**Background**
Heat treatment shops harden gears, spindles and dies in ammonia at 500 to 580 °C, for 10 to 60 hours at a time. They need a pit type electric gas nitriding furnace that one operator can run. The shop has one shared overhead crane, which lowers the charge in from above.

**Goals**
- Takes a load 400 mm across and 850 mm high, of 250 kg.
- Holds the load within ±5 °C from top to bottom.
- Reaches 550 °C within 4 hours. Is cool enough to open (150 °C) within 12 hours of switching off.
- No powered movement of the lid takes over 25 seconds, and moving it by hand takes no more than 200 N.
- Waste gas is burned. If power fails, ammonia stops and air stays out.

**Constraints**
- 30 furnaces a year, at a production cost of 45,000 euros or less.
- Floor space 2.3 x 1.9 m with the lid closed. Nothing higher than 3.3 m, open or closed.
- 2.7 t or less when empty, for the customer's crane and floor.
- Supply 380 V, three-phase, 50 Hz, 55 kW at most. The control cabinet stands apart and is ordered separately.
- The casing's side wall stays under 70 °C in a 25 °C shop.
- Site connections: ammonia and nitrogen by 14 mm tube, nitrogen at 1 bar from a source that doesn't depend on the mains; cooling water at 2 bar by a G3/8 male hose thread; furnace and charge temperature probes with G1/2 threads.
- The chamber works at up to 20 mbar over the room.

The maker is a medium-sized industrial furnace builder with fabrication, machining, assembly and paint shops. It buys from foundries, forges, spinners, plastics and rubber moulders, refractory makers, gear cutters, stockholders and the electrical and fluid power trade.

---

**What the charge asks for**

I size the furnace for 300 kg in a basket 450 mm across and 1000 mm high inside. Lifting eyes that reach inward at its top would leave 330 mm between them, too little for a 400 mm load. The basket hangs instead from two 40 mm holes in its wall, which begin 920 mm up, above the load.

A lifting beam comes with the basket. Its two hooks pull straight up, as sloping chains would bend the thin rim. Each carries 1.75 kN. That bears on the wall with 1750 / (12 x 4) = 36 MPa and bends the 40 mm strip over the hole with 16, while the steel yields at about 170 when it is 150 °C warm. The hooks are cut from 12 mm plate and reach out through the holes, where their noses take 12 of the 18 mm between basket and guide cylinder. They go down with the basket, and so keep their own room free.

The beam isn't in the model below. Its hooks measure 482 mm over their noses, so they must fold inward to pass the 450 mm rim, and be locked in the holes before the crane lifts. Both are still to be drawn, and the basket must not be lifted without that lock.

Charge, chamber and basket come to some 650 kg of steel. Heating it by 560 K takes 650 x 0.6 x 560 = 218 MJ, or 61 kWh. The lining takes perhaps 30 kWh more. At 45 kW that is about two hours before losses, and it leaves room under the 55 kW supply.

**Keeping ammonia away from brick and wire**

The gas could fill the whole lined casing, but porous brick would soak it up and the heaters would stand in it. So the charge sits in a sealed retort, 600 mm bore, which hangs from a ring on the top plate and lifts out for access to the heaters.

A nickel alloy would resist nitriding better than stainless steel. The tube alone weighs about 160 kg, so the cost aim decides for 316. Its wall is 8 mm. The pressure and 6.4 kN of weight need far less (6400 / 15,300 mm² = 0.4 MPa); the rest is an allowance for slow attack by the gas.

**Even heat from top to bottom**

A 350 mm fan under the lid draws gas up through the basket and sends it down outside a 3 mm guide cylinder. A fan in the floor would need a hot shaft seal under the charge, so it goes in the lid, where its 0.75 kW gas-tight motor can be lifted out.

The heaters form two zones of six tiers. Each zone is a star of three elements, and each element is 39.5 m of 3.4 mm FeCrAl wire. At 6.4 ohm and 219 V it gives 7.5 kW. Its surface of 4220 cm² then carries 1.78 W/cm², close to the 1.8 that I allow.

**A lining within 2.7 tonnes**

Wall and floor hold about 0.65 m³ of brick. Dense firebrick at 2.0 g/cm³ would add 0.9 t over light brick at 0.6, and take the furnace to about 3 t or more. So I use 115 mm of light brick, 75 mm of fibre blanket and 95 mm of loose vermiculite.

Their resistances add up to roughly 2.3 m²K/W. At 580 °C some 240 W/m² pass, which puts the shell about 25 K over the shop.

The hot wall rises by up to 3.5 mm against the shell. The 20 mm heater lead tubes therefore pass the shell in 32 mm holes packed with soft fibre.

**Getting a deep lid out of the bore**

The lid carries an insulating plug of 580 mm diameter, 174 mm deep, in the 600 mm bore. A hinge 400 mm off the axis would swing the plug's far lower edge outward by 22 mm (√(690² + 174²) − 690), and the gap is 10. Lifting with the shop crane works, but ties it up and leaves hoses and cables to be parted each time. The lid must go straight up and then aside, on its own column.

The lowest bolts under the fan's deflector set the lift. At 320 mm they pass 37 mm over the free seal and 30 mm over the highest fitting in their path, and 12 mm less at the lowest height from which the lid can swing.

An 80 mm ram on a 5 l/min pump rises at 16.6 mm/s, so the lift takes 19 s. A 100 mm ram would need 30 s. Column, arm and lid weigh some 3 kN, or 6 bar; the relief valve at 16 bar allows 8 kN. A check valve holds the lid up.

**A column that can't turn too early**

The lid's overhang puts about 2 kN·m on the 90 mm column. In its full section at the upper collar that gives 2,000,000 / 71,000 = 28 MPa. Two collars 513 mm apart take 4 kN each, in bronze bushes.

A fixed tongue runs in a Z-shaped groove in the column. It keeps the lid over the retort while it rises, and allows a swing of 100 degrees only in the last 12 mm of lift. Bush friction is about 0.12 x 8 kN x 45 mm = 43 N·m, some 25 N at the handle's end.

If oil is let out while the lid is aside, its 3 kN hang on the tongue and its bracket, and people can stand under it. A 12 mm ring and a 20 x 25 mm web would give an estimated 1.7 against yield, where 3 is usual for lifting gear. So the tongue's ring and the eye over the collar are 18 mm thick, the web between them is 24 x 30 mm and welded right through, and the groove across the column is 32 mm high. The load hangs 46 mm inward and 24 mm sideways of the web's middle: 3000 x (46 / 2880 + 24 / 3600) = 68 MPa, and 4 of pull, or 3.3 against yield. The ring beside the tongue bears about 100 of its 355 MPa.

If a pipe bursts, the lid drops up to 12 mm onto the tongue. The union in the ram's port therefore has a 2.5 mm orifice. At 6 bar the oil leaves it at 37 m/s at most, and the lid sinks at 4.9 x 37,000 / 5030 = 36 mm/s, as after a free fall of 0.07 mm. The bracket gives by some 0.15 mm under the lid's weight, so the blow is at most 1 + √(1 + 2 x 0.07 / 0.15) = 2.4 times that weight, still under yield. Lifting through the orifice takes about 2 bar more.

**Closing on a cool seal**

Nine swing bolts squeeze a silicone seal, 24 mm high, by 17 to 29 %. Water rooms in the lid and under the flange keep it cool. At the relief pressure of 100 mbar the gas lifts with 3.5 kN, against about 22 kN from the clamps. The lid hangs loosely on three rods, so the clamps don't bend the arm.

**Cooling, waste gas and power cuts**

Left alone, the shell loses under 2 kW. The steel holds about 170 MJ above 150 °C, which is more than a day's wait. A blower therefore sends 500 m³/h up the gap round the retort and out at a vent high on the side. That carries 167 W per kelvin of rise, or 10 kW at 60 K.

Exhaust and relief valve lead to one burner on top of the stack, each through a flame arrester. The ammonia valve is shut at rest and the nitrogen valve open at rest, so a power cut purges the retort.

The gas that this drives out must still burn, but a power cut would leave the igniter dead. The cabinet therefore feeds it from a 24 V, 7 Ah battery. The purge of five retort volumes is 1.75 m³ at 2.5 m³/h, or 42 minutes, and takes 50 W x 0.7 h = 35 Wh of the battery's 168.

**Thirty a year**

At this volume the casing, mast, arm and retort are mainly cut plate and rolled sheet, welded. The casing is S235; stainless steel goes where gas or heat reaches. Three pads on the mast and its shelf are faced in one set-up after welding, so ram and column line up without machining the whole casing. Both collars are ductile iron castings from one pattern, 60 a year. Pump and tank hang on the shell, to save floor space.

Motors, pump, blower, valves, probes, switches, bearings, seals, bellows and hoses are bought.

**Order of assembly**

1. Weld the casing, face the pads and paint.
2. Lay the lining, feed in the heaters and bolt on the top plate.
3. Lower the leak-tested retort, then guide cylinder and basket.
4. Build the lid with its fan and set it on the retort.
5. Fit ram and collars. Lower the column with the arm aside, and swing it in over the lid.
6. Add pipes, pump, blower, wiring and covers.

**Check against the brief**

- Load: size met, 450 x 1000 mm basket for 400 x 850. The weight isn't shown: the basket's floor has only 12 mm between its holes, and its creep at 580 °C is still to be worked out. A single piece 400 mm across and 850 high passes the rim, and ends 70 mm under the lifting holes. The lifting beam is still to be drawn.
- Evenness of ±5 °C: to be tested.
- Heating in 4 hours: about 2 estimated, to be tested.
- Cooling in 12 hours: not shown. How fast retort and charge give their heat to the air must be worked out, then tested.
- Powered lift: met by calculation, 19 s of 25. The lid sinks by its own weight, at a rate set on the throttle; 25 s needs at least 13 mm/s, to be timed.
- Push of 200 N: about 25 N from friction; the hose loops add to it, to be tested.
- One operator: not met from the floor. The clamp nuts stand over 1.8 m up, and the raised handle 2.37 m. A platform isn't in the model yet; that or a pit must be settled with the buyer before release.
- Waste gas burning and power-cut purge: provided for, with a battery for the igniter in the cabinet, to be tested.
- Floor space: met without a platform, 2010 x 1650 mm of 2300 x 1900.
- Height: met, 2650 mm closed and 2970 raised, of 3300.
- Mass: met by estimate, 2.1 to 2.4 t of 2.7; weigh the first one.
- Supply: met, 46.5 kW of 55.
- Casing wall under 70 °C: about 50 estimated on the plain wall, to be tested. Round the two steel air pipes, which reach the hot face, it has yet to be calculated.
- Site connections and 20 mbar: provided; each retort is leak-tested. The water drain and an extra nitrogen purge inlet take 13 mm hoses.
- Cost of 45,000 euros: not costed; parts and hours must be priced before release. The 316 retort, mild steel casing and shared collar pattern serve it.

Weak spots, which stay open: the heater wire has little reserve in surface load, so the cabinet must cap its power when the mains run high. Hot growth and sag can bring the earthed probe sheaths to within 5 mm of live coils; they need insulating tubes there, which the model lacks. The burner needs a hood on site, also in case its igniter or the battery fails. The buyer must be asked for it, and where it can hang, as the raised stack leaves 330 mm under the height limit.

design.py (build123d, millimetres) builds the pieces and their assembly, and ends with product, the parts list, where each made piece names the folder of its shop programs. Its other words: bodies: what moves as one, the first standing still; joins: how the copies of a body hold; joints: a tree, each at 0 in the pose drawn; stops: copies that meet at the end of a range; followers: pushed along until they touch; order: each copy with the way it comes from, and how far; show: about six seconds of the product at work; carries: the load of its use; yearly: how many are made in a year; spec: the ratings, loads, sizes and flows of such a product; drives: what moves each axis; tools: tool points with their payload; harnesses: wires and cables with their ends, holds and runs, cut to length; fills: oil, gas, sand, potting or vacuum in a vessel, not drawn. Part 1 of 8:

FILE: design.py
"""Pit type gas nitriding furnace, 45 kW, work zone 450 x 1000, with a hydraulic lift-and-swing lid."""
from math import acos, asin, atan2, cos, degrees, hypot, radians, sin, sqrt, tan

from build123d import *


# Azimuths (_AZ) run from +x toward +y. At an azimuth, _R is measured outward and _SIDE across; _Z is above the floor.

# Base and casing
SHELL_R, SHELL_T, SHELL_Z = 700, 5, 80
DECK_Z, DECK_T, DECK_HOLE = 1690, 12, 630
SHELL_TOP = DECK_Z - DECK_T
RIM_R, RIM_Z = 710, 1630
RIM_NOTCH = [(RIM_R, RIM_Z - 2), (SHELL_R, RIM_Z - 2)]
SHELL_FLANGE_BORE = 1280  # welded from below
DECK_BOLT_R, DECK_BOLTS, DECK_BOLT_AZ = 668, 12, 13
BOTTOM_T, BASE_RING_T, BASE_AZ = 8, 12, 175
SKID_W, SKID_H, SKID_WALL, SKID_PITCH = 70, 30, 4, 360
LONG_SKID_L, SHORT_SKID_L = 1390, 900
JOIST_W, JOIST_H, JOIST_T, JOIST_PITCH = 65, SHELL_Z - BOTTOM_T - SKID_H, 5.5, 250  # four channels U 65 lie flat across the four skids
LONG_JOIST_L, SHORT_JOIST_L = 1350, 1130
LUG_AZ, LUG_T, LUG_HOLE, LUG_EYE = (45, 135, 225, 315), 15, 40, (744, 1622)
LUG_OUTLINE = [(SHELL_R, 1533), (732, 1533), (774, 1605), (774, 1646), (752, 1668), (RIM_R, 1668), *RIM_NOTCH]

# Mast, collars and column
COLUMN_X, COLUMN_D, COLUMN_Z = -910, 90, 663
MAST_X, MAST_W, MAST_T, MAST_Z, MAST_TOP = -745, 360, 15, 200, 1700
WEB_T, WEB_Y, WEB_Z, WEB_TOP = 8, 172, 370, 1530
MAST_NOTCH_Y = -102  # the air pipe and the blower bracket pass this corner
COLLAR_D, COLLAR_H, COLLAR_NECK, COLLAR_FOOT_W, COLLAR_FOOT_T = 128, 85, 56, 300, 36
PAD_T = 5  # the pads of both collars and of the ram are faced and drilled in one set-up after welding
COLLAR_X = MAST_X - PAD_T
COLLAR_REACH, COLLAR_DRAFT, COLLAR_FILLET = COLLAR_X - COLUMN_X, 1.5, 12
COLLAR_LOW_Z, COLLAR_HIGH_Z = 1142, 1655
COLLAR_BOLTS = [(y, z) for y in (-115, 115) for z in (-22, 22)]
COLLAR_BOLT_D, COLLAR_BOLT_SEAT, COLLAR_BOLT_HOLE, COLLAR_SPOT_D = 12, 30, 13.5, 30
BUSH_D, BUSH_H, BUSH_GRIP, BUSH_GROOVE_W, BUSH_GROOVE_D = 100, 30, 0.09, 4, 92
NIPPLE_SEAT_R, NIPPLE_BOSS_D = 70, 30
LIFT, SWING = 320, 100
TAKE_UP = 3  # the arm sinks so much further than the clamped lid, so the clamps can squeeze the seal from 17 to 29 % with the hangers slack
SWING_BAND = 12  # the lid can swing in this last part of its lift; the lid up switch stops the pump in the middle of it
COLUMN_PLAY = 0.25  # the bushes close as they are pressed in
COLUMN_RAMP, COLUMN_HEAD_Z = (5, 9), 1785

# Guide and swing stops. A ring straddles the lower collar's eye, and its tongue runs in the column's Z-shaped groove: up, across, and out at the foot.
# The ring doesn't rise. Its arm is gripped between two rubber buffers, which cushion both ends of the swing, so no gap opens or closes there.
EYE_H, EYE_PLAY, EYE_FACED_X, ARM_SLOT_W = 67, 0.5, 95, 63
STOP_RING_T, STOP_EYE_T, STOP_EYE_BORE, STOP_BLOCK, STOP_BLOCK_L = 18, 18, COLUMN_D + 1, 40, 44
STOP_WEB_AZ, STOP_WEB_R, STOP_TAIL_W, STOP_TAIL_R, STOP_FILLET = 90, (68, 92), 42, 100, 8
STOP_WEB_W = 30  # if the oil is let out while the lid is swung aside, lid, arm and column hang on tongue, web and eye
STOP_EYE_Z = COLLAR_LOW_Z + EYE_H / 2
STOP_RING_Z = STOP_EYE_Z - EYE_H - EYE_PLAY - STOP_RING_T
GUIDE_AZ, GROOVE_W, GROOVE_R, GROOVE_SPARE, GROOVE_RELIEF = 55, 20, 35, 2, 8
GROOVE_RUN_OUT = 30  # the groove's upper end slopes, and pushes a finger out as the column sinks
TONGUE_PLAY, TONGUE_R, TONGUE_RELIEF = 0.2, GROOVE_R + 1.5, 6
GROOVE_TOP = STOP_RING_Z + STOP_RING_T + TAKE_UP + GROOVE_SPARE - COLUMN_Z
CROSS_GROOVE = (STOP_RING_Z - LIFT - GROOVE_SPARE - COLUMN_Z, STOP_RING_Z + STOP_RING_T - LIFT + SWING_BAND - COLUMN_Z)
GROOVE_SECTION = [(COLUMN_D / 2, CROSS_GROOVE[0]), (GROOVE_R, CROSS_GROOVE[0]), (GROOVE_R, GROOVE_TOP), (COLUMN_D / 2, GROOVE_TOP + GROOVE_RUN_OUT)]
GROOVE_CORNERS = [(GUIDE_AZ, GROOVE_W / 2, CROSS_GROOVE[0]), (GUIDE_AZ - SWING, -GROOVE_W / 2, CROSS_GROOVE[1])]  # azimuth, side, z
GUARD_AZ, GUARD_ARC, GUARD_R, GUARD_T, GUARD_H = GUIDE_AZ - SWING / 2, 136, 47, 2, 340  # hangs from the ring, and covers the cross groove all the way up
BUFFER_R, BUFFER_D, BUFFER_H, BUFFER_PRELOAD, BUFFER_STUD, BUFFER_STUD_L = 130, 40, 25, 2, 10, 40
BUFFER_LUG, BUFFER_LUG_T, BUFFER_LUG_Y = 50, 12, 56  # two nuts on each stud set the lid over the retort, by 4 each way
BUFFER_Z, BUFFER_Y = STOP_RING_Z - STOP_BLOCK / 2, STOP_BLOCK / 2 + BUFFER_H - BUFFER_PRELOAD

# Ram
RAM_D, RAM_BORE, RAM_TOP = 102, 80, 655
RAM_SHELF_T, RAM_SHELF_X, RAM_SHELF_Y = 20, -990, (-100, 160)
RAM_SHELF_TOP = MAST_Z + RAM_SHELF_T
RAM_Z = RAM_SHELF_TOP + PAD_T
RAM_GUSSET_L, RAM_GUSSET_H = 90, 75
RAM_BASE_L, RAM_BASE_W, RAM_BASE_T = 140, 116, 30
RAM_BOLTS = [(x, y) for x in (-56, 56) for y in (-44, 44)]
RAM_BOLT_HOLE, RAM_PORT_DEEP, RAM_WAY_D, RAM_WAY_L, RAM_FEED_D, RAM_VENT_D = 13.5, 16, 8, 66, 7, 3
BARREL_Z = RAM_Z + RAM_BASE_T
GLAND_HEAD, GLAND_THREAD, GLAND_DEPTH = 25, 84, 20  # M84 x 2
GLAND_Z = RAM_TOP - GLAND_HEAD
BARREL_H, BARREL_MOUTH, BARREL_CONE = GLAND_Z - BARREL_Z, GLAND_DEPTH + 4, 6
BARREL_RELIEF_D, BARREL_RELIEF_H = RAM_BORE + 1, 5  # the bore is finished after the base is welded on, and the tools run out here
RAM_VENT_Z = BARREL_H - BARREL_MOUTH - BARREL_CONE / 2
SPANNER_HOLES, SPANNER_HOLE_D, SPANNER_HOLE_DEEP, FINE_PITCH, FINE_RELIEF = [(-42, 0), (42, 0)], 6, 8, 2, 4
PISTON_H, ROD_D, ROD_THREAD, ROD_THREAD_L = 32, 56, 30, 18  # M30 x 2
ROD_Z = GLAND_Z - GLAND_DEPTH - LIFT
PISTON_SOCKET, PISTON_LOCK_Z, ROD_SPIGOT_H = ROD_THREAD_L + 6, -8, 10
ROD_PLAY, PISTON_PLAY = 0.24, 0.16  # the rod's chrome takes 0.04, and the rest covers the run-out of both threads
PISTON_FOOT_D, PISTON_FOOT_H = 40, 1  # lands on the base and leaves the port open
CUP_BORE, CUP_H, CUP_DROP, CUP_PRELOAD = 65, 10, 15, 1
WIPER_D, WIPER_H = 64, 5
THRUST_Z = RAM_TOP + TAKE_UP + 3  # bearing 51108

# Lift switches. Their rollers run on the column's plain side, 15 from the nearest groove.
SWITCH_Z = (COLUMN_Z + LIFT + 39, COLUMN_Z + LIFT - 3)  # lid down and lid up
SWITCH_AXIS, SWITCH_FREE, SWITCH_PRESSED, SWITCH_DEEP, SWITCH_HOLES = 12.5, 31, 4, 30, 20
SWITCH_X, SWITCH_Y = COLUMN_X - SWITCH_AXIS, COLUMN_D / 2 + SWITCH_FREE - SWITCH_PRESSED
PLUNGERS_IN = (1, SWITCH_PRESSED)
# The lid down roller lies in a pocket, whose ramp forces the contact open at 2 of lift, before the seal opens at 4; the column then holds it open
POCKET_W, POCKET_H, POCKET_Z, COLUMN_R = 14, 30, SWITCH_Z[0] - COLUMN_Z - 6.6, (COLUMN_D - COLUMN_PLAY) / 2
POCKET_SECTION = [(COLUMN_R - deep * COLUMN_RAMP[0], POCKET_Z + end + way * deep * COLUMN_RAMP[1]) for end, way in ((0, 1), (POCKET_H, -1)) for deep in (-way, way)]
SWITCH_PLATE, SWITCH_PLATE_T, SWITCH_BOLT, SWITCH_ADJUST = (-16, 46), 6, 6, 5  # level slots in the plates and upright ones in the post set each switch by 5 each way
POST_W, POST_T, POST_Y, POST_STAY_W, POST_STAY_Z = 60, 8, 60, 30, 900
POST_X, SWITCH_SLOT = SWITCH_X - SWITCH_PLATE_T, (2 * SWITCH_ADJUST, SWITCH_BOLT + 0.6)
SWITCH_BOLTS = [(POST_Y + POST_W / 2 + side * 14, 35) for side in (-1, 1)]  # y, and how far over or under the switch

# Arm and handle
ARM_T, ARM_Z, ARM_TOP, ARM_ROOT_Z = 8, 1980, 2100, 1790
ARM_HALF, ARM_KNEE_X, ARM_END_X, ARM_CORNER = 190, -445, 135, 24
ARM_INSIDE = ARM_HALF - ARM_T
KNEE_REACH = hypot(ARM_KNEE_X - COLUMN_X, ARM_INSIDE)
CHEEK_ANGLE = degrees(asin(ARM_INSIDE / KNEE_REACH) - asin(COLUMN_D / 2 / KNEE_REACH))
CHEEK_L = sqrt(KNEE_REACH**2 - (COLUMN_D / 2) ** 2)
CHEEK_CURVE = [(105, ARM_ROOT_Z), (230, 1910), (455, ARM_Z)]
ARM_CAP_R = 62
BRIDGE_W, BRIDGE_T, BRIDGE_Z = 60, 15, 2060
HANGERS = [(-295, 0), (30, -152), (30, 152)]
HANGER_BOSS_D, HANGER_BOSS_H, HANGER_L, HANGER_TOP = 36, 30, 280, 2110  # the lid hangs on locked nuts, with none under the arm's plates
HANDLE_D, HANDLE_BORE, HANDLE_Z, HANDLE_END_X = 32, 26, 2048, 790
BUTTON_X, BUTTON_L, BUTTON_W, BUTTON_H, BUTTON_BRACKET_T = 690, 80, 44, 34, 4
BUTTON_SCREWS = [(-32, -15), (32, 15)]
SHIELD_X, SHIELD_W, SHIELD_H, SHIELD_CORNER = -BUTTON_L / 2 - 14, BUTTON_W + 6, BUTTON_H + 16, 18
HANGER_HOLE, HANGER_WASHER_D = 26, 50  # the lid is centred on the retort by up to 5 each way
CABLE_HOLE = 12  # the buttons' cable runs inside the handle
DRAW_HOLE_X = 590  # the cable is drawn in by a hole in the handle's side, which a cap shuts

# Lining
BRICKS, MORTAR, COURSE = 12, 2, 82.5  # a course is a bed of mortar and the brick on it
BRICK_ANGLE = 360 / BRICKS
WALL_R, WALL_OUT_R, FIBRE_T, BLANKETS = 410, 525, 25, 3
BLANKET_R = WALL_OUT_R + BLANKETS * FIBRE_T
FLOOR_RINGS = (115, 345, BLANKET_R)
FLOOR_INNER, FLOOR_OUTER, FLOOR_COURSES = 8, 16, 2
HEARTH_Z = SHELL_Z + FLOOR_COURSES * COURSE
PORT_COURSE, PORT_ANGLE = 130, 16
TIERS, TIER_Z = 12, HEARTH_Z + PORT_COURSE
VENT_COURSE_Z = TIER_Z + TIERS * COURSE
CROWN_Z, CROWN_R = VENT_COURSE_Z + PORT_COURSE, 315
CROWN_PADS, FILL_TOP = 4, SHELL_TOP - 20
LEDGE_R, LEDGE_H, LIP_W, LIP_H = 358, 18, 10, 12

# Heaters and probes
TERMINAL_AZ = 148
COIL_R, COIL_D, COIL_TURNS = 389, 40, 341
COIL_WIRE = 3.4  # an element is one length of 39.5 m over two tiers, 6.4 ohm when hot and 1.78 W/cm2
COIL_ARC, COIL_SLACK, COIL_SIDES, CROSSING_R = 360 - BRICK_ANGLE / 4, 0.15, 24, LEDGE_R - 8
TURN_R, TANG_BEND = (COIL_D - COIL_WIRE) / 2 - COIL_SLACK, 1.5 * COIL_WIRE
TANG_RISE = degrees(asin(TANG_BEND / (TURN_R - TANG_BEND)))
COIL_RISE = LEDGE_H + COIL_D / 2
LEAD_D, LEAD_R, LEAD_END_R, LEAD_THREAD = 12, COIL_R - COIL_D / 2, 768, 44
LEAD_TUBE_D, LEAD_HEAD_D, LEAD_HEAD_H = 20, 44, 30
LEAD_PORT = LEAD_TUBE_D + 12  # the hot wall lifts the top tube by 3.5, so each lies in soft fibre in a wide hole of the shell
TANG_SIDE = (LEAD_D + COIL_WIRE) / 2  # the wire is welded only where a tang laps a lead rod over 23; the rod has 12 times its section, so the joint runs cool
STAR_W, STAR_T = 25, 3
PROBES = [(TERMINAL_AZ - 1.25 * BRICK_ANGLE, tier) for tier in (2, 4, 8, 10)]  # control and limit in each zone
PROBE_RISE, PROBE_D, PROBE_L, LID_PROBE_L = 75, 8, 400, 350
PROBE_SLEEVE_D, PROBE_SLEEVE_BORE = 9.5, 8.5
SOCKET_D, SOCKET_H, SOCKET_DEEP, PROBE_HOLE, LEAD_HOLE = 34, 30, 20, PROBE_D + 2, LEAD_TUBE_D + 0.25
PROBE_ROOM = (20, PROBE_RISE - PROBE_D / 2 - 8)  # width and floor of the brick's notch: the wall can rise by 8, and the floor keeps the earthed sheath 5 over the live coil
G12, G12_PITCH, G12_STUD, G14, G14_PITCH = 20.955, 1.814, 14, 13.157, 1.337  # pipe threads G1/2 and G1/4

# Terminal housing
HOUSING_W, HOUSING_R, HOUSING_Z, HOUSING_TOP, HOUSING_T = 340, 870, 358, 1450, 3
HOUSING_H, HOUSING_MID = HOUSING_TOP - HOUSING_Z, (HOUSING_TOP + HOUSING_Z) / 2
HOUSING_FRAME_W, HOUSING_FRAME_T, COVER_T = 26, 6, 2
COVER_SCREWS = [(x, y) for x in (-155, 155) for y in (-510, -170, 170, 510)]
DUCT, DUCT_T, DUCT_Z, DUCT_R, DUCT_HOLE_R, DUCT_HOLE = 40, 2, 538, 700, 810, 30
CONDUIT_D, CONDUIT_BORE, CONDUIT_R, CONDUIT_ZS = 16, 13, 709, (908, 1490)  # behind the mast, to the lowering valve and the pump

# Terminals and glands
RAIL_POST, RAIL_POST_T, RAIL_R, RAIL_Z, RAIL_L, RAIL_W, RAIL_H = 40, 5, 800, 410, 1000, 35, 7.5  # top-hat rail EN 60715
RAIL_SCREWS = [20 + 240 * k for k in range(5)]
TERMINAL_H, TERMINAL_RAIL, TERMINAL_MOUTH = 47.7, 5.5, 23
WIRE_R = RAIL_R + RAIL_H - TERMINAL_RAIL + TERMINAL_MOUTH
TERMINAL_W = {"Power terminal": 10.2, "Power earth terminal": 10.2, "Control terminal": 5.2, "Earth terminal": 5.2, "Probe terminal": 5.2, "End stop": 6}
ZONE_WAYS, MOTOR_WAYS = ["Power terminal"] * 3 + ["Power earth terminal"], ["Control terminal"] * 3 + ["Earth terminal"]
PROBE_WAYS, STATION_WAYS = ["Probe terminal"] * 2 + ["Control terminal"], 13  # a probe's screen goes on to the cabinet, and is earthed there
ROWS = {  # the height of each row on the rail, and its terminals from below
    "blower": (440, MOTOR_WAYS), "lower probes": (490, 2 * PROBE_WAYS), "switches": (DUCT_Z, ["Control terminal"] * 6), "lower zone": (665, ZONE_WAYS),
    "lowering valve": (CONDUIT_ZS[0], ["Control terminal"] * 2), "upper probes": (985, 2 * PROBE_WAYS), "pump": (1040, MOTOR_WAYS), "stop": (1085, ["Control terminal"] * 4),
    "upper zone": (1160, ZONE_WAYS), "deck": (1237, ["Control terminal"] * (STATION_WAYS + 4)), "lid probes": (1310, 2 * PROBE_WAYS),
    "igniter and buttons": (1352, ["Control terminal"] * 5), "fan": (1389, MOTOR_WAYS),
}
CABLE_GLAND = {  # thread -> its length, flats, height, hexagon, bore of the tightened seal, locknut
    12: (6, 14, 19, 5, 6, 2.8), 16: (6, 18, 21, 5, 8, 2.8), 20: (6, 22, 23, 5.5, 6, 3), 25: (8, 29, 27, 6.5, 15, 3.5), 32: (8, 36, 31, 7.4, 21, 4)}
GLAND_NAMES = {12: "Signal gland", 16: "Cable gland", 20: "Station gland", 25: "Control gland", 32: "Supply gland"}
FLOOR_GLANDS = [(16, WIRE_R, 70), (25, 830, 20), (25, 830, -28), (25, 765, -60), (32, 830, -78), (32, 830, -130)]  # thread, r, side; the large ones take the cabinet's cables
ROOF_GLANDS = [(16, WIRE_R, -88), (12, WIRE_R, -114), (12, WIRE_R, -138), (12, 760, 60), (16, 730, 130), (12, 795, -126), (20, 740, -100), (12, 735, -62), (12, 790, -151)]
SIDE_GLANDS = [(12, WIRE_R, ROWS[row][0] + rise) for row in ("lower probes", "upper probes") for rise in (-15, 15)]  # thread, r, z
MAST_SIDE_GLAND = (12, 712, CONDUIT_ZS[0])
STOP_Z, STOP_HOLE, STOP_DISC_D, STOP_DISC_T = ROWS["stop"][0], 22.3, 60, 1  # emergency stop, on the side where the lid is swung
STUD_D, STUD_L, STUD_FLANGE, STUD_R, STUD_ZS, COVER_STUD = 8, 25, 1, 840, (770, 1265, 830), (-80, 930)

# Retort
RETORT_R, RETORT_T, RETORT_Z = 308, 8, 430
RETORT_IN_R = RETORT_R - RETORT_T
DISH_CROWN, DISH_KNUCKLE, DISH_SKIRT = 2 * RETORT_R, 62, 28  # torispherical head DIN 28011
DISH_ANGLE = degrees(asin((RETORT_IN_R - DISH_KNUCKLE) / (DISH_CROWN - DISH_KNUCKLE)))
FLANGE_R, FLANGE_Z, FLANGE_TOP = 355, 1733, 1758
JACKET_R, JACKET_T, JACKET_FLOOR_T = 350, 5, 10
JACKET_Z = DECK_Z + JACKET_FLOOR_T
JACKET_AZ, LID_WATER_AZ, WATER_SPREAD = 122, 68, 4  # inlet and outlet on either side of a baffle
PORT_Z, TUBE_D, TUBE_BORE = 1716, 14, 11
OUTLET_AZ, OUTLET_R, OUTLET_RISE, OUTLET_D = JACKET_AZ - WATER_SPREAD, 338, 9, 8  # the water leaves through the jacket's roof, and takes the air with it
OUTLET_Z, FLOW_SWITCH_R, FLOW_SWITCH_L = FLANGE_Z + OUTLET_RISE, 435, 40
DRAIN_TAIL_L, DRAIN_TAIL_BORE = 50, 9
G38, G38_PITCH, G38_L, G38_NUT = 16.662, 1.337, 14, 10  # each hose ends in a swivel nut G3/8 with a 60 degree cone, ISO 8434-6, pressed on at the bench
HOSE_NIPPLE_D, HOSE_NIPPLE_BORE, HOSE_NIPPLE_L, HOSE_CONE = 17, 10, 72, (14, 3.5)  # so long that a spanner has room past the fan's flanges
WELD_SPIGOT, HOSE_UNION_L, FITTING_L, FITTING_BORE, ELBOW_RISE, ELBOW_L = 4, 62, 40, 7.5, 30, 54
GAS_AZ, GAS_TEE_R, GAS_VALVE_R, PURGE_TOP = 162, 470, 538, 1795
NITROGEN_AZ, GAS_BORE = 2, 9  # the safety purge and the pressure switch have a port of their own; both stubs cross the water with a thick wall
GAS_AZS, PRESSURE_SWITCH_D, PRESSURE_SWITCH_L = (GAS_AZ, NITROGEN_AZ), 46, 48
PURGE_SWITCH_R = 2 * GAS_VALVE_R - GAS_TEE_R  # before the nitrogen valve: it proves both the supply and the purge itself
SEAL_R, SEAL_W, SEAL_H, SEAL_GROOVE_H, SEAL_GRIP = 334, 22, 24, 9, 0.4
SEAT_Z, SEATS, SEAT_R = 470, 6, 190
BAFFLE_R, BAFFLE_T, BAFFLE_TOP = 250, 3, 1490  # guide cylinder
RIBS, RIB_T, RIB_R, RIB_RISE, RIB_FOOT = 12, 5, RETORT_IN_R - 4, 85, 70  # they centre the guide cylinder's top, and lead the basket in from 60 aside
BASKET_R, BASKET_T, BASKET_H, BASKET_FLOOR_T = 229, 4, 1000, 10
CHARGE_KG = 300
BOND_AZ, BOND_R, BOND_Z, BOND_TAB_W, BOND_TAB_T = 171, 430, DECK_Z + 8, 30, 6  # the retort stands on paint among live coils, so it has its own earth wire
EYE_AZ, EYE_T, EYE_AT, EYE_R = (152, 332), 12, (392, 1812), 26

# Lid
LID_RING_Z, LID_WAIST_Z, LID_Z, LID_TOP = 1769, 1792, 1801, 1826
LID_WAIST_R = 336
CHANNEL_R, CHANNEL_OUT_R, CHANNEL_Z = 300, 324, 1779  # water channel over the seal
REBATE_W, REBATE_Z, CHANNEL_COVER_T = 4, LID_Z - 6, 4  # its sunk cover is welded from above and tested before the plate goes on
LID_WATER_HOLE = 24  # the plate passes over the nipples, and a leak would show here
PLUG_R, PLUG_T, PLUG_Z, PLUG_FLOOR_T = 290, 4, 1595, 6
PIPE_PLAY, PIPE_Z = 8, PLUG_Z - 20  # the hot floor grows 2.4 past the pipes, so a bellows welded to both seals each; the pipes end clear of them
BELLOWS_CUFF, BELLOWS_WALL, BELLOWS_FOLD, BELLOWS_PITCH, BELLOWS_FOLDS, BELLOWS_ROOM = (-4, 14), 1.25, 3, 5, 12, 22
BREATHER_AT = (-30, 265)  # the plug is shut to the retort, and breathes to the room
SLEEVE_D, SLEEVE_BORE, PACKING_LAYERS = 108, 101, 4  # so many layers round the fan housing's pocket, and as many under it
SLEEVE_Z = LID_Z - PACKING_LAYERS * FIBRE_T
SHAFT_TUBE_D, SHAFT_TUBE_BORE = 42, 38  # its narrow gap keeps the hot gas from the fan housing
DEFLECTOR_R, DEFLECTOR_Z, DEFLECTOR_EYE, STAY_R, STAY_D, STAY_AZ = 240, 1497, 220, 225, 20, (40, 160, 280)
STAY_BOLT, STAY_BOLT_L, TAB_WASHER_D, TAB_WASHER_T = 10, 20, 26, 0.75  # the deflector unbolts, and the impeller drops out between the stays
EXHAUST_AT, EXHAUST_D, EXHAUST_BORE, EXHAUST_HOLE, EXHAUST_BOSS_D, EXHAUST_TOP = (137, -228), 21.3, 15.7, 21.5, 30, 2650
COCK_Z, COCK_L, COCK_DEEP, COCK_AZ, PIPE_THREAD_L = 2195, 74, 13, 158, 18
TRAP_Z, TRAP_D, TRAP_BAR = 2375, 34, 0.015  # a non-return valve with a flame arrester holds the retort's pressure and keeps air out
BURNER_Z, BURNER_T, BURNER_D, BURNER_BORE = 2540, 6, 88.9, 84.9  # burns the waste gas and what the relief valve lets off, 128 of bare pipe over the trap
NOZZLE_TOP = BURNER_Z + 14
BURNER_AIR_D, BURNER_AIR = 12, [(0, 0), *[(x, side * y) for x, y in ((14, 28), (30, 17)) for side in (-1, 1)]]
BURNER_ROD_AZS, BURNER_ROD_R, BURNER_ROD_LEAN = (-60, 60), 30, 20  # igniter and flame probe lean into the jet from either side
BURNER_BOSS_D, BURNER_BOSS_L, IGNITER_THREAD, IGNITER_STUD, IGNITER_TAIL = 18, 12, 10, 8, 35
IGNITER, FLAME_PROBE = (5, 80), (3, 100)  # across and long
ARRESTER_Z, ARRESTER_D, ARRESTER = 2300, 30, 40  # in the relief pipe; the last is from its middle to a mouth
EXHAUST_L, FLARE_L = COCK_Z - COCK_L / 2 + COCK_DEEP - PIPE_Z, TRAP_Z - COCK_Z - COCK_L + 2 * COCK_DEEP
NOZZLE_L = NOZZLE_TOP - TRAP_Z - COCK_L / 2 + COCK_DEEP
DRIP_AT, SAMPLE_AT, LID_PROBE_AT = (-148, -120), (230, 70), (94, 232)
DRIP_Z, SAMPLE_Z = 1878, 1935
GAUGE_AT, GAUGE_D, GAUGE_RISE, GAUGE_BACK, GAUGE_FRONT, GAUGE_BEZEL = (-125, 217), 63, 44, 12, 20, 5
GAUGE_SWEEP, GAUGE_MBAR, DIAL_T = 270, 160, 0.5
RELIEF_AZ, RELIEF_OFF, RELIEF_FLATS, RELIEF_H, RELIEF_SEAT, RELIEF_BAR = 64, 45, 27, 45, 12, 0.1  # behind the exhaust; blows off if that is shut or choked
RELIEF_AT = (EXHAUST_AT[0] + RELIEF_OFF * cos(radians(RELIEF_AZ)), EXHAUST_AT[1] + RELIEF_OFF * sin(radians(RELIEF_AZ)))
LOW_MBAR, PROOF_MBAR = 5, 80  # the pressure switch's two stages; a lid that isn't clamped floats at 52, and never reaches the second
LID_SOCKETS = [LID_PROBE_AT, GAUGE_AT, RELIEF_AT]
PORT_SEAL_BORE, PORT_SEAL_D, PORT_SEAL_T = 21, 26, 1.5  # DIN 7603 A, as a parallel thread doesn't seal
LID_PORT_Z = LID_TOP + SOCKET_H + PORT_SEAL_T

# Clamps
CLAMPS, CLAMP_AZ, CLAMP_R, PIVOT_Z = 9, 22, 392, 1712
FORK_T, FORK_GAP, FORK_R, FORK_TOP = 10, 26, 414, 1829
FORK_W = FORK_GAP + 2 * FORK_T
FORK_Z = FLANGE_Z + 2 * TAKE_UP + 1  # clear of the pivot lugs, so only the seal takes the clamps' pull
PIVOT_L, CLIP_AT, CLIP_GROOVE, CLIP_D, CLIP_T = 54, FORK_W + 0.5, 12, 23, 1.3  # E-clip DIN 6799
CLAMP_BOLT_D, CLAMP_BOLT_L = 16, 220
CLAMP_NUT_D, CLAMP_NUT_H, CLAMP_HEX, CLAMP_HEX_H, CLAMP_TURNS = 66, 25, 30, 22, 3
PEG_D, PEG_H, PEG_TIP, PEG_SHANK = FORK_GAP - 2, 24, 12, 16  # three pegs between pivot lugs centre the retort and keep it from turning
NUT_REACH = FORK_TOP - PIVOT_Z + 2 * CLAMP_TURNS
CLAMP_FOLD = round(degrees(acos((DECK_Z - PIVOT_Z) / hypot(NUT_REACH, CLAMP_NUT_D / 2)) - atan2(CLAMP_NUT_D / 2, NUT_REACH)), 1)

# Fan
FAN_MOTOR_D, FAN_MOTOR_Z, FAN_MOTOR_TOP, FAN_FLANGE_D = 148, 1892, 2152, 166
FAN_BOLT_R, FAN_SPIGOT, FAN_MOTOR_SHAFT, FAN_MOTOR_SHAFT_L = 65, 110, 19, 40  # IEC 80 with the large B14 flange FT130
FAN_CAP_T, FAN_NECK_D, FAN_SKIRT_D, FAN_SKIRT_Z = 12, 100, 108, 1846
FAN_CAP_BORE, FAN_CAP_RECESS, FAN_SKIRT_HOLE = 84, 4, 25  # the cap is seal-welded to the housing in its bore; the nipples to the jacket, through the skirt's holes
FAN_BASE_D, FAN_BASE_T, FAN_BASE_BOLT_R, FAN_BASE_BOLTS, FAN_NOSE_Z = 224, 14, 98, 6, 1710
FAN_ORING_R, FAN_ORING_CORD = 62, 4
FAN_ORING_GROOVE, FAN_BASE_THREAD_L, FAN_BASE_HOLE, FAN_CAP_HOLE = (FAN_ORING_R - 2.6, FAN_ORING_R + 2.6, 0.8 * FAN_ORING_CORD), 16.5, 11, 9
MOTOR_ORING_R, FAN_SPIGOT_H = 48, 3.5  # a ring under its spigot seals the gas-tight motor to the housing, so the lip seals bear no pressure
MOTOR_ORING_Z = FAN_MOTOR_Z - FAN_SPIGOT_H - FAN_ORING_GROOVE[2]
MOTOR_ORING_GROOVE = (MOTOR_ORING_R - 2.6, MOTOR_ORING_R + 2.6, FAN_ORING_GROOVE[2])
FAN_LAND_D, FAN_LAND_H, FAN_THROAT, FAN_NECK_TOP = FAN_NECK_D - 6, 6, 46, FAN_MOTOR_Z - FAN_CAP_T  # a drift through the throat pushes out seals and bush
FAN_JACKET_D, FAN_JACKET_Z, FAN_JACKET_H = 82, FAN_NOSE_Z + FAN_LAND_H, FAN_NECK_TOP - FAN_NOSE_Z - 2 * FAN_LAND_H
FAN_BAFFLE_GAP = 15  # the water goes down one half of the jacket, under two baffles at the carbon bush, and up the other half
FAN_WATER_AZ, FAN_WATER_Z = (25, 95), 1862
BEARING_BORE, BEARING_RACE, BEARING_D, BEARING_H, BEARING_Z = 35, 46.8, 72, 17, (1770, 1855)  # 6207
BEARING_FLOAT = 0.5  # between the spacer and the motor's spigot, so the flange seats first
BEARING_GRIP, TRACK_D = 0.012, BEARING_BORE - 0.15  # the seats are k5, and the lower bearing slips over the seals' track, to which hard chrome adds 0.1
CARBON_D, CARBON_H, CARBON_GRIP, CARBON_PLAY = 55, 35, 0.08, 0.35  # passes the shaft's 80 W to the water, so the seals stay under 100 C
LIP_SEAL_D, LIP_SEAL_H, LIP_SEAL_Z = 52, 7, FAN_NOSE_Z + CARBON_H + 1
RUBBER_GRIP, LIP_GRIP = 0.2, 0.8  # seals and wiper are sold so much over their seat and under their shaft
WHEEL_D, WHEEL_T, WHEEL_Z, BLADES, BLADE_H = 350, 4, 1581, 6, 70
HUB_D, HUB_BORE, HUB_Z, HUB_TOP, KEY_L = 60, 28, 1535, 1590, 40  # keyed shaft 28
KEY_Z = (HUB_Z + HUB_TOP) / 2
KEY_W, KEY_DEEP, HUB_KEYWAY, FAN_STUD, FAN_STUD_L = 8, 4, HUB_BORE / 2 + 3.3, 20, 30
CASTLE_H, CASTLE_HEX_H, CASTLE_CROWN, CASTLE_SLOT = 22, 16, 28, 4.5  # castle nut DIN 935, as a nut's grip relaxes in the heat
SPLIT_PIN_HOLE, SPLIT_PIN_Z = 4, HUB_Z - 21.5
FAN_SHAFT_TOP, FAN_SOCKET_Z, FAN_SOCKET_KEY = FAN_MOTOR_Z - 5, FAN_MOTOR_Z - FAN_MOTOR_SHAFT_L - 4, (6.06, 12.4)
FAN_SOCKET_D = FAN_MOTOR_SHAFT + 0.2  # only the key drives: the motor's shaft floats in the socket, and each shaft keeps to its own bearings

# Cooling air
AIR_D, AIR_BORE, AIR_HOLE, AIR_PIPE_R = 108, 100, 108.2, 420
BLOWER_AZ, INLET_Z, INLET_END_R, INLET_COLLAR_L, INLET_SPIGOT_L = 195, 310, 848, 36, 8
BLOWER_R, BLOWER_Z = 1050, 455
VOLUTE_AT, VOLUTE_R, VOLUTE_STEP = (-16, 5), 160, 8  # a scroll of four quarter circles, each one step larger than the last
VOLUTE_HALF, VOLUTE_CORNER, VOLUTE_WALL, VOLUTE_SEAM = 33, 15, 4, 5
VOLUTE_WEB, VOLUTE_WEB_AT, VOLUTE_WEB_R, VOLUTE_RIBS, VOLUTE_EARS = 24, (-20, 7), 141, (90, 135, 180, 225, 270), (70, 120, 170, 215, 260)
BLOWER_SPIGOT, BLOWER_NECK, BLOWER_MOTOR_D, BLOWER_COWL, BLOWER_MOTOR_L = 84, 12, 138, 112, 175
BLOWER_LEGS = (-80, 35)
BLOWER_FEET = [(x, side) for x in BLOWER_LEGS for side in (-48, 48)]
GRILLE_D, GRILLE_PITCH, GRILLE_HOLE = 94, 11, 8
COWL_BAND, COWL_PLATE, PLATE_T = (12, 26), (12, 44), 0.8
COWL_FLUTES, COWL_FLUTE, COWL_FLUTE_Z = 12, (2.4, 10, 24), 48  # pressed into the shoulder of the pump motor's cowl
BRACKET_Z, BRACKET_W, BRACKET_H, BRACKET_T, BRACKET_R = 235, 160, 26, 4, 1152
BRACKET_HOLE, BRACKET_HOLES = 10, [(BLOWER_R - x, side) for x, side in BLOWER_FEET]
VENT_AZ, VENT_Z, VENT_END_R, VENT_COVER_D, VENT_COVER_T = 255, 1430, 732, 134, 6
VENT_BORE, VENT_PLUG_D, VENT_PLUGS, VENT_SCREW_L = 104, 94, 4, 140  # a plug of fibre discs keeps the cover cool
# The cover is captive: its sleeve slides in the pipe on a fixed pin, lets the air out by six windows, and is wedged shut by a turn
VENT_SLEEVE_D, VENT_SLEEVE_T, VENT_SLEEVE_L, VENT_OFF, VENT_TURN = 102, 2, 280, 200, 30  # its hot end has grown by 1 when it is drawn into the pipe's cool mouth
VENT_PIN_D, VENT_PIN_L, VENT_PIN_BACK, VENT_BOSS_D, VENT_BOSS_L = 8, 12, 16, 16, 8
VENT_SLOT_W, VENT_WEDGE, VENT_WEAR = VENT_PIN_D + 1, 3, 15  # the wedge's slope, and how far it runs on past the pin, in degrees
VENT_SLOT_Z = (VENT_SLOT_W - VENT_PIN_D) / 2 - VENT_PIN_BACK
VENT_WINDOW_ARC, VENT_WINDOW_L, VENT_WINDOW_AZS, VENT_WINDOW_ZS = 44, 36, (30, 90, 150), (-196, -154)  # from the pin; they blow away from the pump motor

# Power pack
PACK_AZ = 232
SHELF_Z, SHELF_T, SHELF_W, SHELF_R = 1476, 10, 430, 875
GUSSET_T, GUSSET_SIDE, GUSSET_Z = 8, 203, 1238
MOTOR_R, MOTOR_SIDE, MOTOR_D, MOTOR_L, MOTOR_COWL_X = 800, -56, 134, 226, -150
MOTOR_H, MOTOR_SHAFT, MOTOR_SHAFT_L, MOTOR_FOOT_T = 71, 14, 30, 9  # IEC 71 feet
MOTOR_BOX, MOTOR_BOX_AT = 88, (-98, 100, MOTOR_H + 15)  # the terminal box, and the middle of its cover
MOTOR_HOLES = [(x, y) for x in (-45, -135) for y in (-56, 56)]
MOTOR_BOLTS = [(MOTOR_R + y, MOTOR_SIDE - x) for x, y in MOTOR_HOLES]
PUMP_Z = SHELF_Z + MOTOR_H
COUPLING_D, COUPLING_L, COUPLING_HUB = 30, 35, 11
COUPLING_SIDE = MOTOR_SIDE - MOTOR_SHAFT_L + COUPLING_HUB
PUMP_SIDE, PUMP_L, PUMP_W, PUMP_SHAFT, PUMP_SPIGOT, PUMP_SCREWS, PUMP_PORTS = -122, 62, 68, 12, 32, 52, 32
COUPLING_SCREWS = [(MOTOR_SHAFT / 2, COUPLING_HUB / 2), (PUMP_SHAFT / 2, COUPLING_L - COUPLING_HUB / 2)]  # where each bears on its shaft
PUMP_BRACKET_W, PUMP_BRACKET_T, PUMP_BRACKET_L, PUMP_BRACKET_H, PUMP_BRACKET_BEND, PUMP_BRACKET_BOLT = 72, 8, 52, MOTOR_H + 32, 10, 38
PUMP_BRACKET_BOLTS = [(MOTOR_R + side * PUMP_SCREWS / 2, PUMP_SIDE + PUMP_BRACKET_BOLT) for side in (-1, 1)]
TANK_BOSS_D, TANK_BOSS_L = 26, 22
TANK_R, TANK_AT_R, TANK_T, TANK_Z, TANK_TOP = 135, 715, 3, 1123, 1386
LATCH_Z, LATCH_BOSS_D, LATCH_BOSS_L = 1370, 16, 8
PLUG_AT, PLUG_BOSS_L = (722, -100), 10  # the tank's drain
HAND_HOLE_AT, HAND_HOLE, HAND_HOLE_CORNER, HAND_HOLE_RIM = (763, 16), (76, 112), 12, 18  # in the floor, right under the strainer and its nut
HATCH_T, GASKET_T, GASKET_FITTED, HATCH_STUD = 4, 2, 1.6, (6, 16)
HATCH_STUDS = [(x * (HAND_HOLE[0] + HAND_HOLE_RIM) / 2, y * (HAND_HOLE[1] + HAND_HOLE_RIM) / 2) for x in (-1, 0, 1) for y in (-1, 0, 1) if x or y]
UNION_L, SOCKET, TEE, VALVE, CHECK, SOLENOID = 34, 14, 30, 42, 70, 66  # fittings: from the middle to a mouth
BEND_R = 35
RISER_AT, RISER_TOP, CHECK_Z = (-876, -130), 1515, 1285
RETURN_Z, RETURN_AIM, RETURN_L, LOWERING_AT = 1160, (790, 0), 190, 322
DRAIN_Z, DRAIN_AT, THROTTLE_AT, SOLENOID_AT = 1002, (790, -78), 168, 354
STEM_D, STIRRUP_RISE, STIRRUP_W, STIRRUP_H, STEM_GUIDE_Z, HANDWHEEL_Z, HANDWHEEL_D = 8, 76, 50, 36, 1575, 1686, 50
HANDWHEEL_T, HANDWHEEL_HOLE, HANDWHEEL_HOLES, VALVE_PITCH, VALVE_TURNS, VALVE_SEAT = 10, 11, (14, 5), 1.25, 4, 5
STIRRUP_Z, STIRRUP_D, STIRRUP_BEND = RETURN_Z + STIRRUP_RISE + 3, 6, 20
STEM_Z = STIRRUP_Z + STIRRUP_H

# Wiring. A unit's cable entry, in its own frame: mouth, way in, row of terminals, length of the gland, depth of the terminals
FAN_ENTRY = ((56, 98, 208), (-1, 0, 0), (0, 0, 1), 20, 75)
PUMP_ENTRY = ((-76, 76, MOTOR_H + 68), (0, 0, -1), (1, 0, 0), 12, 70)
BLOWER_ENTRY = ((-74, -52, 75), (0, 1, 0), (0, 0, 1), 16, 70)
PROBE_ENTRY = ((0, -58, 78), (0, 1, 0), (1, 0, 0), 25, 66)
SWITCH_ENTRY = ((0, -55, SWITCH_DEEP / 2), (0, 1, 0), (1, 0, 0), 0, 35)
BUTTON_ROOM = 26
TIE_D, TIE_SPAN, TIE_H, TIE_BEND = 4, 36, 14, 6  # wire bridges for cable ties
TIE_RUN = [(side * TIE_SPAN / 2, 0, z) for side, z in ((-1, 0), (-1, TIE_H), (1, TIE_H), (1, 0))]
LOOP_W, LOOP_REACH, LOOP_T, LOOP_GLAND = 45, 75, HOUSING_T, 25  # two lugs hold the hanging loop that goes to the lid
LOOP_AT, LOOP_ALONG, LOOP_Z = (895, 195), 23, 1810
WATER_ALONG, WATER_Z, WATER_W, WATER_T, WATER_REACH = 68, 1830, 36, 10, (127, 167)  # feed and return hang in two loops from a lug on the arm to a bracket on the deck
WATER_BRACKET_R, WATER_BRACKET_W, WATER_ENDS = (660, 1072), 80, [(1050, -20), (1025, 15)]
HOSE_D = 16

# Control station on the rim, at the operator's hand under the handle's end
STATION_AZ, STATION_Z, STATION_W, STATION_H, STATION_DEEP, STATION_SEAT = 28, 1650, 120, 200, 60, 34
STATION_BRACKET_T, STATION_FOOT_R = 4, 670
STATION_R = RIM_R + 2 * STATION_BRACKET_T
STATION_SCREWS, STATION_BUTTONS = [(x, y) for x in (-50, 50) for y in (-88, 15)], [(-22, -62), (22, -62)]
STATION_CABLE_D, BUNDLE_D, STACK_BUNDLE_D = 12, 17.5, 11
STATION_GLANDS = [(40, 24, STATION_CABLE_D), (10, 16, 6), (-15, 16, 6), (-40, 16, 6)]  # side, size, cable: from the housing, purge switch, pressure switch, nitrogen valve
STATION_ENTRIES = [((side, 63, -20), (0, 0, 1), (0, 1, 0), 20, STATION_DEEP + 16) for side, _, _ in STATION_GLANDS]
DECK_CONDUIT_D, DECK_CONDUIT_BORE = 20, 16  # shields the station's cable from the hot lid and the load
DECK_RUN_R, DECK_RUN_AZ, DECK_RUN_HALF, DECK_RUN_LEG, DECK_RUN_Z = 630, 84, 38, 40, DECK_Z + DECK_CONDUIT_D / 2

# Catalogue parts
THRUST_BALL_BEARING_BORE = 40  # bore of the shaft washer
THRUST_BALL_BEARING_OD = 60  # outside diameter of the housing washer
THRUST_BALL_BEARING_H = 13  # height
THRUST_BALL_BEARING_HB = 42  # bore of the housing washer, clear of the shaft
THRUST_BALL_BEARING_R = 0.6  # smallest corner radius of the washers
THRUST_BALL_BEARING_BALL = 7.144  # ball diameter
THRUST_BALL_BEARING_N = 19  # balls
GREASE_NIPPLE_D = 6  # thread, major diameter
GREASE_NIPPLE_DEEP = 5.5  # length of the thread
GREASE_NIPPLE_AF = 7  # hexagon, across flats
GREASE_NIPPLE_BODY = 3  # height of the hexagon
GREASE_NIPPLE_ANGLE = 0  # the head's lean from the thread's axis
GREASE_NIPPLE_Z = 3  # height at which the head's axis leaves the thread's
GREASE_NIPPLE_OUT = 0  # along the head's axis to its foot
GREASE_NIPPLE_HEAD = 6.5  # diameter of the head's bead, which the coupler grips
RUBBER_GROMMET_HOLE = 20  # hole in the panel
RUBBER_GROMMET_T = 3  # panel thickness
RUBBER_GROMMET_BORE = 15  # bore, for the cable
RUBBER_GROMMET_OD = 25  # flange diameter
RUBBER_GROMMET_F = 2  # flange thickness, each side
RUBBER_GROMMET_H = 7  # height over all
RUBBER_GROMMET_SKIN = 0  # skin that closes the bore at the outer face, 0 if open
SPLIT_PIN_D = 3.6  # diameter over both legs
SPLIT_PIN_L = 36  # length from the eye's foot to the end of the short leg
SPLIT_PIN_C = 7.1  # width of the eye
SPLIT_PIN_B = 8  # height of the eye
SPLIT_PIN_A = 4  # the long leg beyond the short one
SPLIT_PIN_OPEN = 60  # angle by which each leg is bent
STOP_D = 22  # threaded body in the hole
STOP_COLLAR = 29.5  # collar diameter
STOP_COLLAR_H = 11  # collar height
STOP_HEAD = 40  # mushroom head diameter
STOP_HEAD_H = 19  # head height
STOP_RISE = 39  # head's top above the panel
STOP_TRAVEL = 5  # travel to the latch
STOP_PANEL = 2  # panel thickness that it is drawn for
STOP_MAX_PANEL = 5  # thickest panel
STOP_NUT = 29  # fixing ring diameter
STOP_NUT_H = 6  # fixing ring height
STOP_BODY_L = STOP_MAX_PANEL + STOP_NUT_H + 2  # length of the threaded body
STOP_DEEP = 47  # depth behind the panel's front
STOP_BLOCK_W = 10  # width of one contact block
STOP_BLOCK_L = 38  # length of the contact blocks
STOP_BLOCKS = 2  # contact blocks side by side
STOP_WIRE_Z = 8 - STOP_DEEP  # where the wires go in
STOP_SCREW = 5.5  # head of a terminal screw, turned from behind

UP, DOWN, SIDES = (0, 0, 1), (0, 0, -1), (-1, 1)
ON_FLOOR = (Align.CENTER, Align.CENTER, Align.MIN)
CUT = Mode.SUBTRACT


# Places

def point(az, r, side=0, z=0):
    return Vector(r, side, z).rotate(Axis.Z, az)


def polar(az, r=0, side=0, z=0):
    """Upright, with x pointing outward."""
    return Rot(0, 0, az) * Pos(r, side, z)


def outward(az, r, side=0, z=0):
    """With z pointing outward and y up."""
    return polar(az, r, side, z) * Plane.YZ.location


def around(r, count, start=0):
    return [(r * cos(radians(start + 360 * k / count)), r * sin(radians(start + 360 * k / count))) for k in range(count)]


def chord(r, side):
    """How far out a circle of radius r lies, at that distance to the side."""
    return sqrt(r * r - side * side)

def heading(way):
    return degrees(atan2(way.Y, way.X))


def riser(z):
    return Vector(*RISER_AT, z)


def in_housing(r, side, z=0):
    return point(TERMINAL_AZ, r, side, z)


def lead_az(tier):
    return TERMINAL_AZ + BRICK_ANGLE / 4 * (1 if tier % 2 else -1)


def tier_z(tier):
    return TIER_Z + tier * COURSE


THRUST_POCKET = (THRUST_BALL_BEARING_OD / 2 + 0.5, THRUST_Z + THRUST_BALL_BEARING_H - COLUMN_Z)
POST_SLOTS = [(y, z - way * off) for z, way in zip(SWITCH_Z, SIDES) for y, off in SWITCH_BOLTS]
SWITCH_SCREWS = [(SWITCH_Y, side * SWITCH_HOLES / 2) for side in SIDES]
GAS_PORTS = [(az, PORT_Z, TUBE_D) for az in GAS_AZS]
JACKET_PORTS = [*GAS_PORTS, (JACKET_AZ + WATER_SPREAD, PORT_Z, TUBE_D)]
HOOK_PORTS = [(az, BAFFLE_TOP - SEAT_Z - 45, 25) for az in (90, 270)]
BASKET_PORTS = [(az, BASKET_H - 60, 40) for az in (0, 180)]  # above the load, for the lifting beam's hooks
CLAMP_AZS = [CLAMP_AZ + 360 / CLAMPS * k for k in range(CLAMPS)]
PEGS = around(JACKET_R + FORK_GAP / 2, 3, CLAMP_AZS[1])
LEADS = [(lead_az(tier), tier_z(tier) + COIL_RISE) for tier in range(TIERS)]
PROBE_PORTS = [(az, tier_z(tier) + PROBE_RISE) for az, tier in PROBES]
AIR_PORTS = [(BLOWER_AZ, INLET_Z), (VENT_AZ, VENT_Z)]
WALL_PORTS = [(az, z, d) for d, ports in ((AIR_HOLE, AIR_PORTS), (LEAD_PORT, LEADS), (PROBE_HOLE, PROBE_PORTS)) for az, z in ports]
BLANKET_PORTS = [(az, z, round(LEAD_TUBE_D + 1 if d == LEAD_PORT else d) + 2) for az, z, d in WALL_PORTS]  # fibre and loose fill give way as the wall grows
LID_PIPES = [(EXHAUST_AT, EXHAUST_HOLE), *[(at, TUBE_D) for at in (DRIP_AT, SAMPLE_AT, *LID_SOCKETS)]]
BLOWER_MOUTH = Vector(BLOWER_R - INLET_END_R - INLET_COLLAR_L, INLET_Z - BLOWER_Z)
GAS_NIPPLE_L = GAS_VALVE_R - GAS_TEE_R - 2 * (TEE - SOCKET)
DECK_RUN = [point(DECK_RUN_AZ + side * DECK_RUN_HALF, DECK_RUN_R / (1 if side else cos(radians(DECK_RUN_HALF))), side * DECK_RUN_LEG, DECK_RUN_Z) for side in (1, 0, -1)]
RAM_WAY, RAM_PORT = Vector(0, -1, 0), Vector(RISER_AT[0], -RAM_BASE_W / 2, RAM_Z + RAM_BASE_T / 2)
BASE_PORT = RAM_PORT - Vector(COLUMN_X, 0, RAM_Z)
RETURN_WAY = (point(PACK_AZ, *RETURN_AIM) - riser(0)).normalized()
DRAIN_WAY = (point(PACK_AZ, *DRAIN_AT) - riser(0)).normalized()
LOWERING_VALVE = riser(RETURN_Z) + RETURN_WAY * LOWERING_AT
THROTTLE_VALVE = riser(DRAIN_Z) + DRAIN_WAY * THROTTLE_AT
SOLENOID_VALVE = riser(DRAIN_Z) + DRAIN_WAY * SOLENOID_AT
PUMP_PIPE_SIDE = PUMP_SIDE - PUMP_L - UNION_L + SOCKET
RETURN_RUN = [LOWERING_VALVE + RETURN_WAY * (VALVE - SOCKET + along) for along in (0, RETURN_L)]
SUCTION_RUN = [point(PACK_AZ, *corner) for corner in ((MOTOR_R + PUMP_PORTS / 2, PUMP_PIPE_SIDE, PUMP_Z), (MOTOR_R + PUMP_PORTS / 2, -292, PUMP_Z), (660, -350, RETURN_Z), (753, -15, RETURN_Z))]
SUCTION_WAY = (SUCTION_RUN[-1] - SUCTION_RUN[-2]).normalized()
PRESSURE_RUN = [*[point(PACK_AZ, MOTOR_R - PUMP_PORTS / 2, PUMP_PIPE_SIDE - along, PUMP_Z) for along in (0, 45)], riser(RISER_TOP), riser(CHECK_Z + CHECK - SOCKET)]
RAM_RUN = [riser(DRAIN_Z - TEE + SOCKET), riser(RAM_PORT.Z), RAM_PORT + RAM_WAY * (UNION_L - SOCKET)]
DRAIN_RUN = [SOLENOID_VALVE + DRAIN_WAY * (SOLENOID - SOCKET), *[point(PACK_AZ, *DRAIN_AT, z) for z in (DRAIN_Z, TANK_Z + SOCKET - TANK_BOSS_L)]]
STIRRUP_RUN = [(side * STIRRUP_W / 2, 0, z) for side, z in ((-1, 0), (-1, STIRRUP_H - 3), (1, STIRRUP_H - 3), (1, 0))]
LID_WATER = [around((CHANNEL_R + CHANNEL_OUT_R) / 2, 1, LID_WATER_AZ + side * WATER_SPREAD)[0] for side in (-1, 1)]


# Features: each works on the part that is being built

def boss(d, z0, z1, at=((0, 0),), mode=Mode.ADD):
    with Locations(*[(x, y, z0) for x, y in at]):
        Cylinder(d / 2, z1 - z0, align=ON_FLOOR, mode=mode)


def bore(d, z0, z1, at=((0, 0),)):
    boss(d, z0, z1, at, CUT)


def peg(d, start, way, length, mode=Mode.ADD):
    with Locations(Plane(origin=start, z_dir=way)):
        Cylinder(d / 2, length, align=ON_FLOOR, mode=mode)


def blind(d, starts, way, depth):
    """Drilled holes that end in the drill's point."""
    for start in starts:
        peg(d, start, way, depth, CUT)
        with Locations(Plane(origin=Vector(start) + Vector(way) * depth, z_dir=way)):
            Cone(d / 2, 0, 0.3 * d, align=ON_FLOOR, mode=CUT)


def hexagon(flats, start, way, length, mode=Mode.ADD):
    with BuildSketch(Plane(origin=start, z_dir=way)) as section:
        RegularPolygon(flats / 2, 6, major_radius=False)
    extrude(section.sketch, length, mode=mode)


def block(x, y, z, corner=0, along=Axis.Z, mode=Mode.ADD):
    """A box between three pairs of limits, with the edges along one axis rounded."""
    box = Solid.make_box(x[1] - x[0], y[1] - y[0], z[1] - z[0], Plane((x[0], y[0], z[0])))
    add(box.fillet(corner, box.edges().filter_by(along)) if corner else box, mode=mode)


def slab(outline, t, plane=Plane.XZ, mode=Mode.ADD):
    """A plate of that outline, half of it on either side of the plane."""
    with BuildSketch(plane) as face:
        Polygon(*outline, align=None)
    extrude(face.sketch, t / 2, both=True, mode=mode)


def turn(profile, arc=360, mode=Mode.ADD):
    """Revolves (r, z) corners about z; less than a full turn lies evenly about +x."""
    with BuildSketch(Plane.XZ.rotated((0, 0, -arc / 2 if arc < 360 else 0))) as section:
        Polygon(*profile, align=None)
    revolve(section.sketch, Axis.Z, arc, mode=mode)


def rolled_wall(r, t, z0, z1, holes):
    """A sheet rolled to the outside radius r, with ports (azimuth, z, d) that are cut after rolling."""
    boss(2 * r, z0, z1)
    bore(2 * (r - t), z0, z1)
    for az, z, d in holes:
        peg(d, point(az, r / 2, 0, z), point(az, 1), r, CUT)
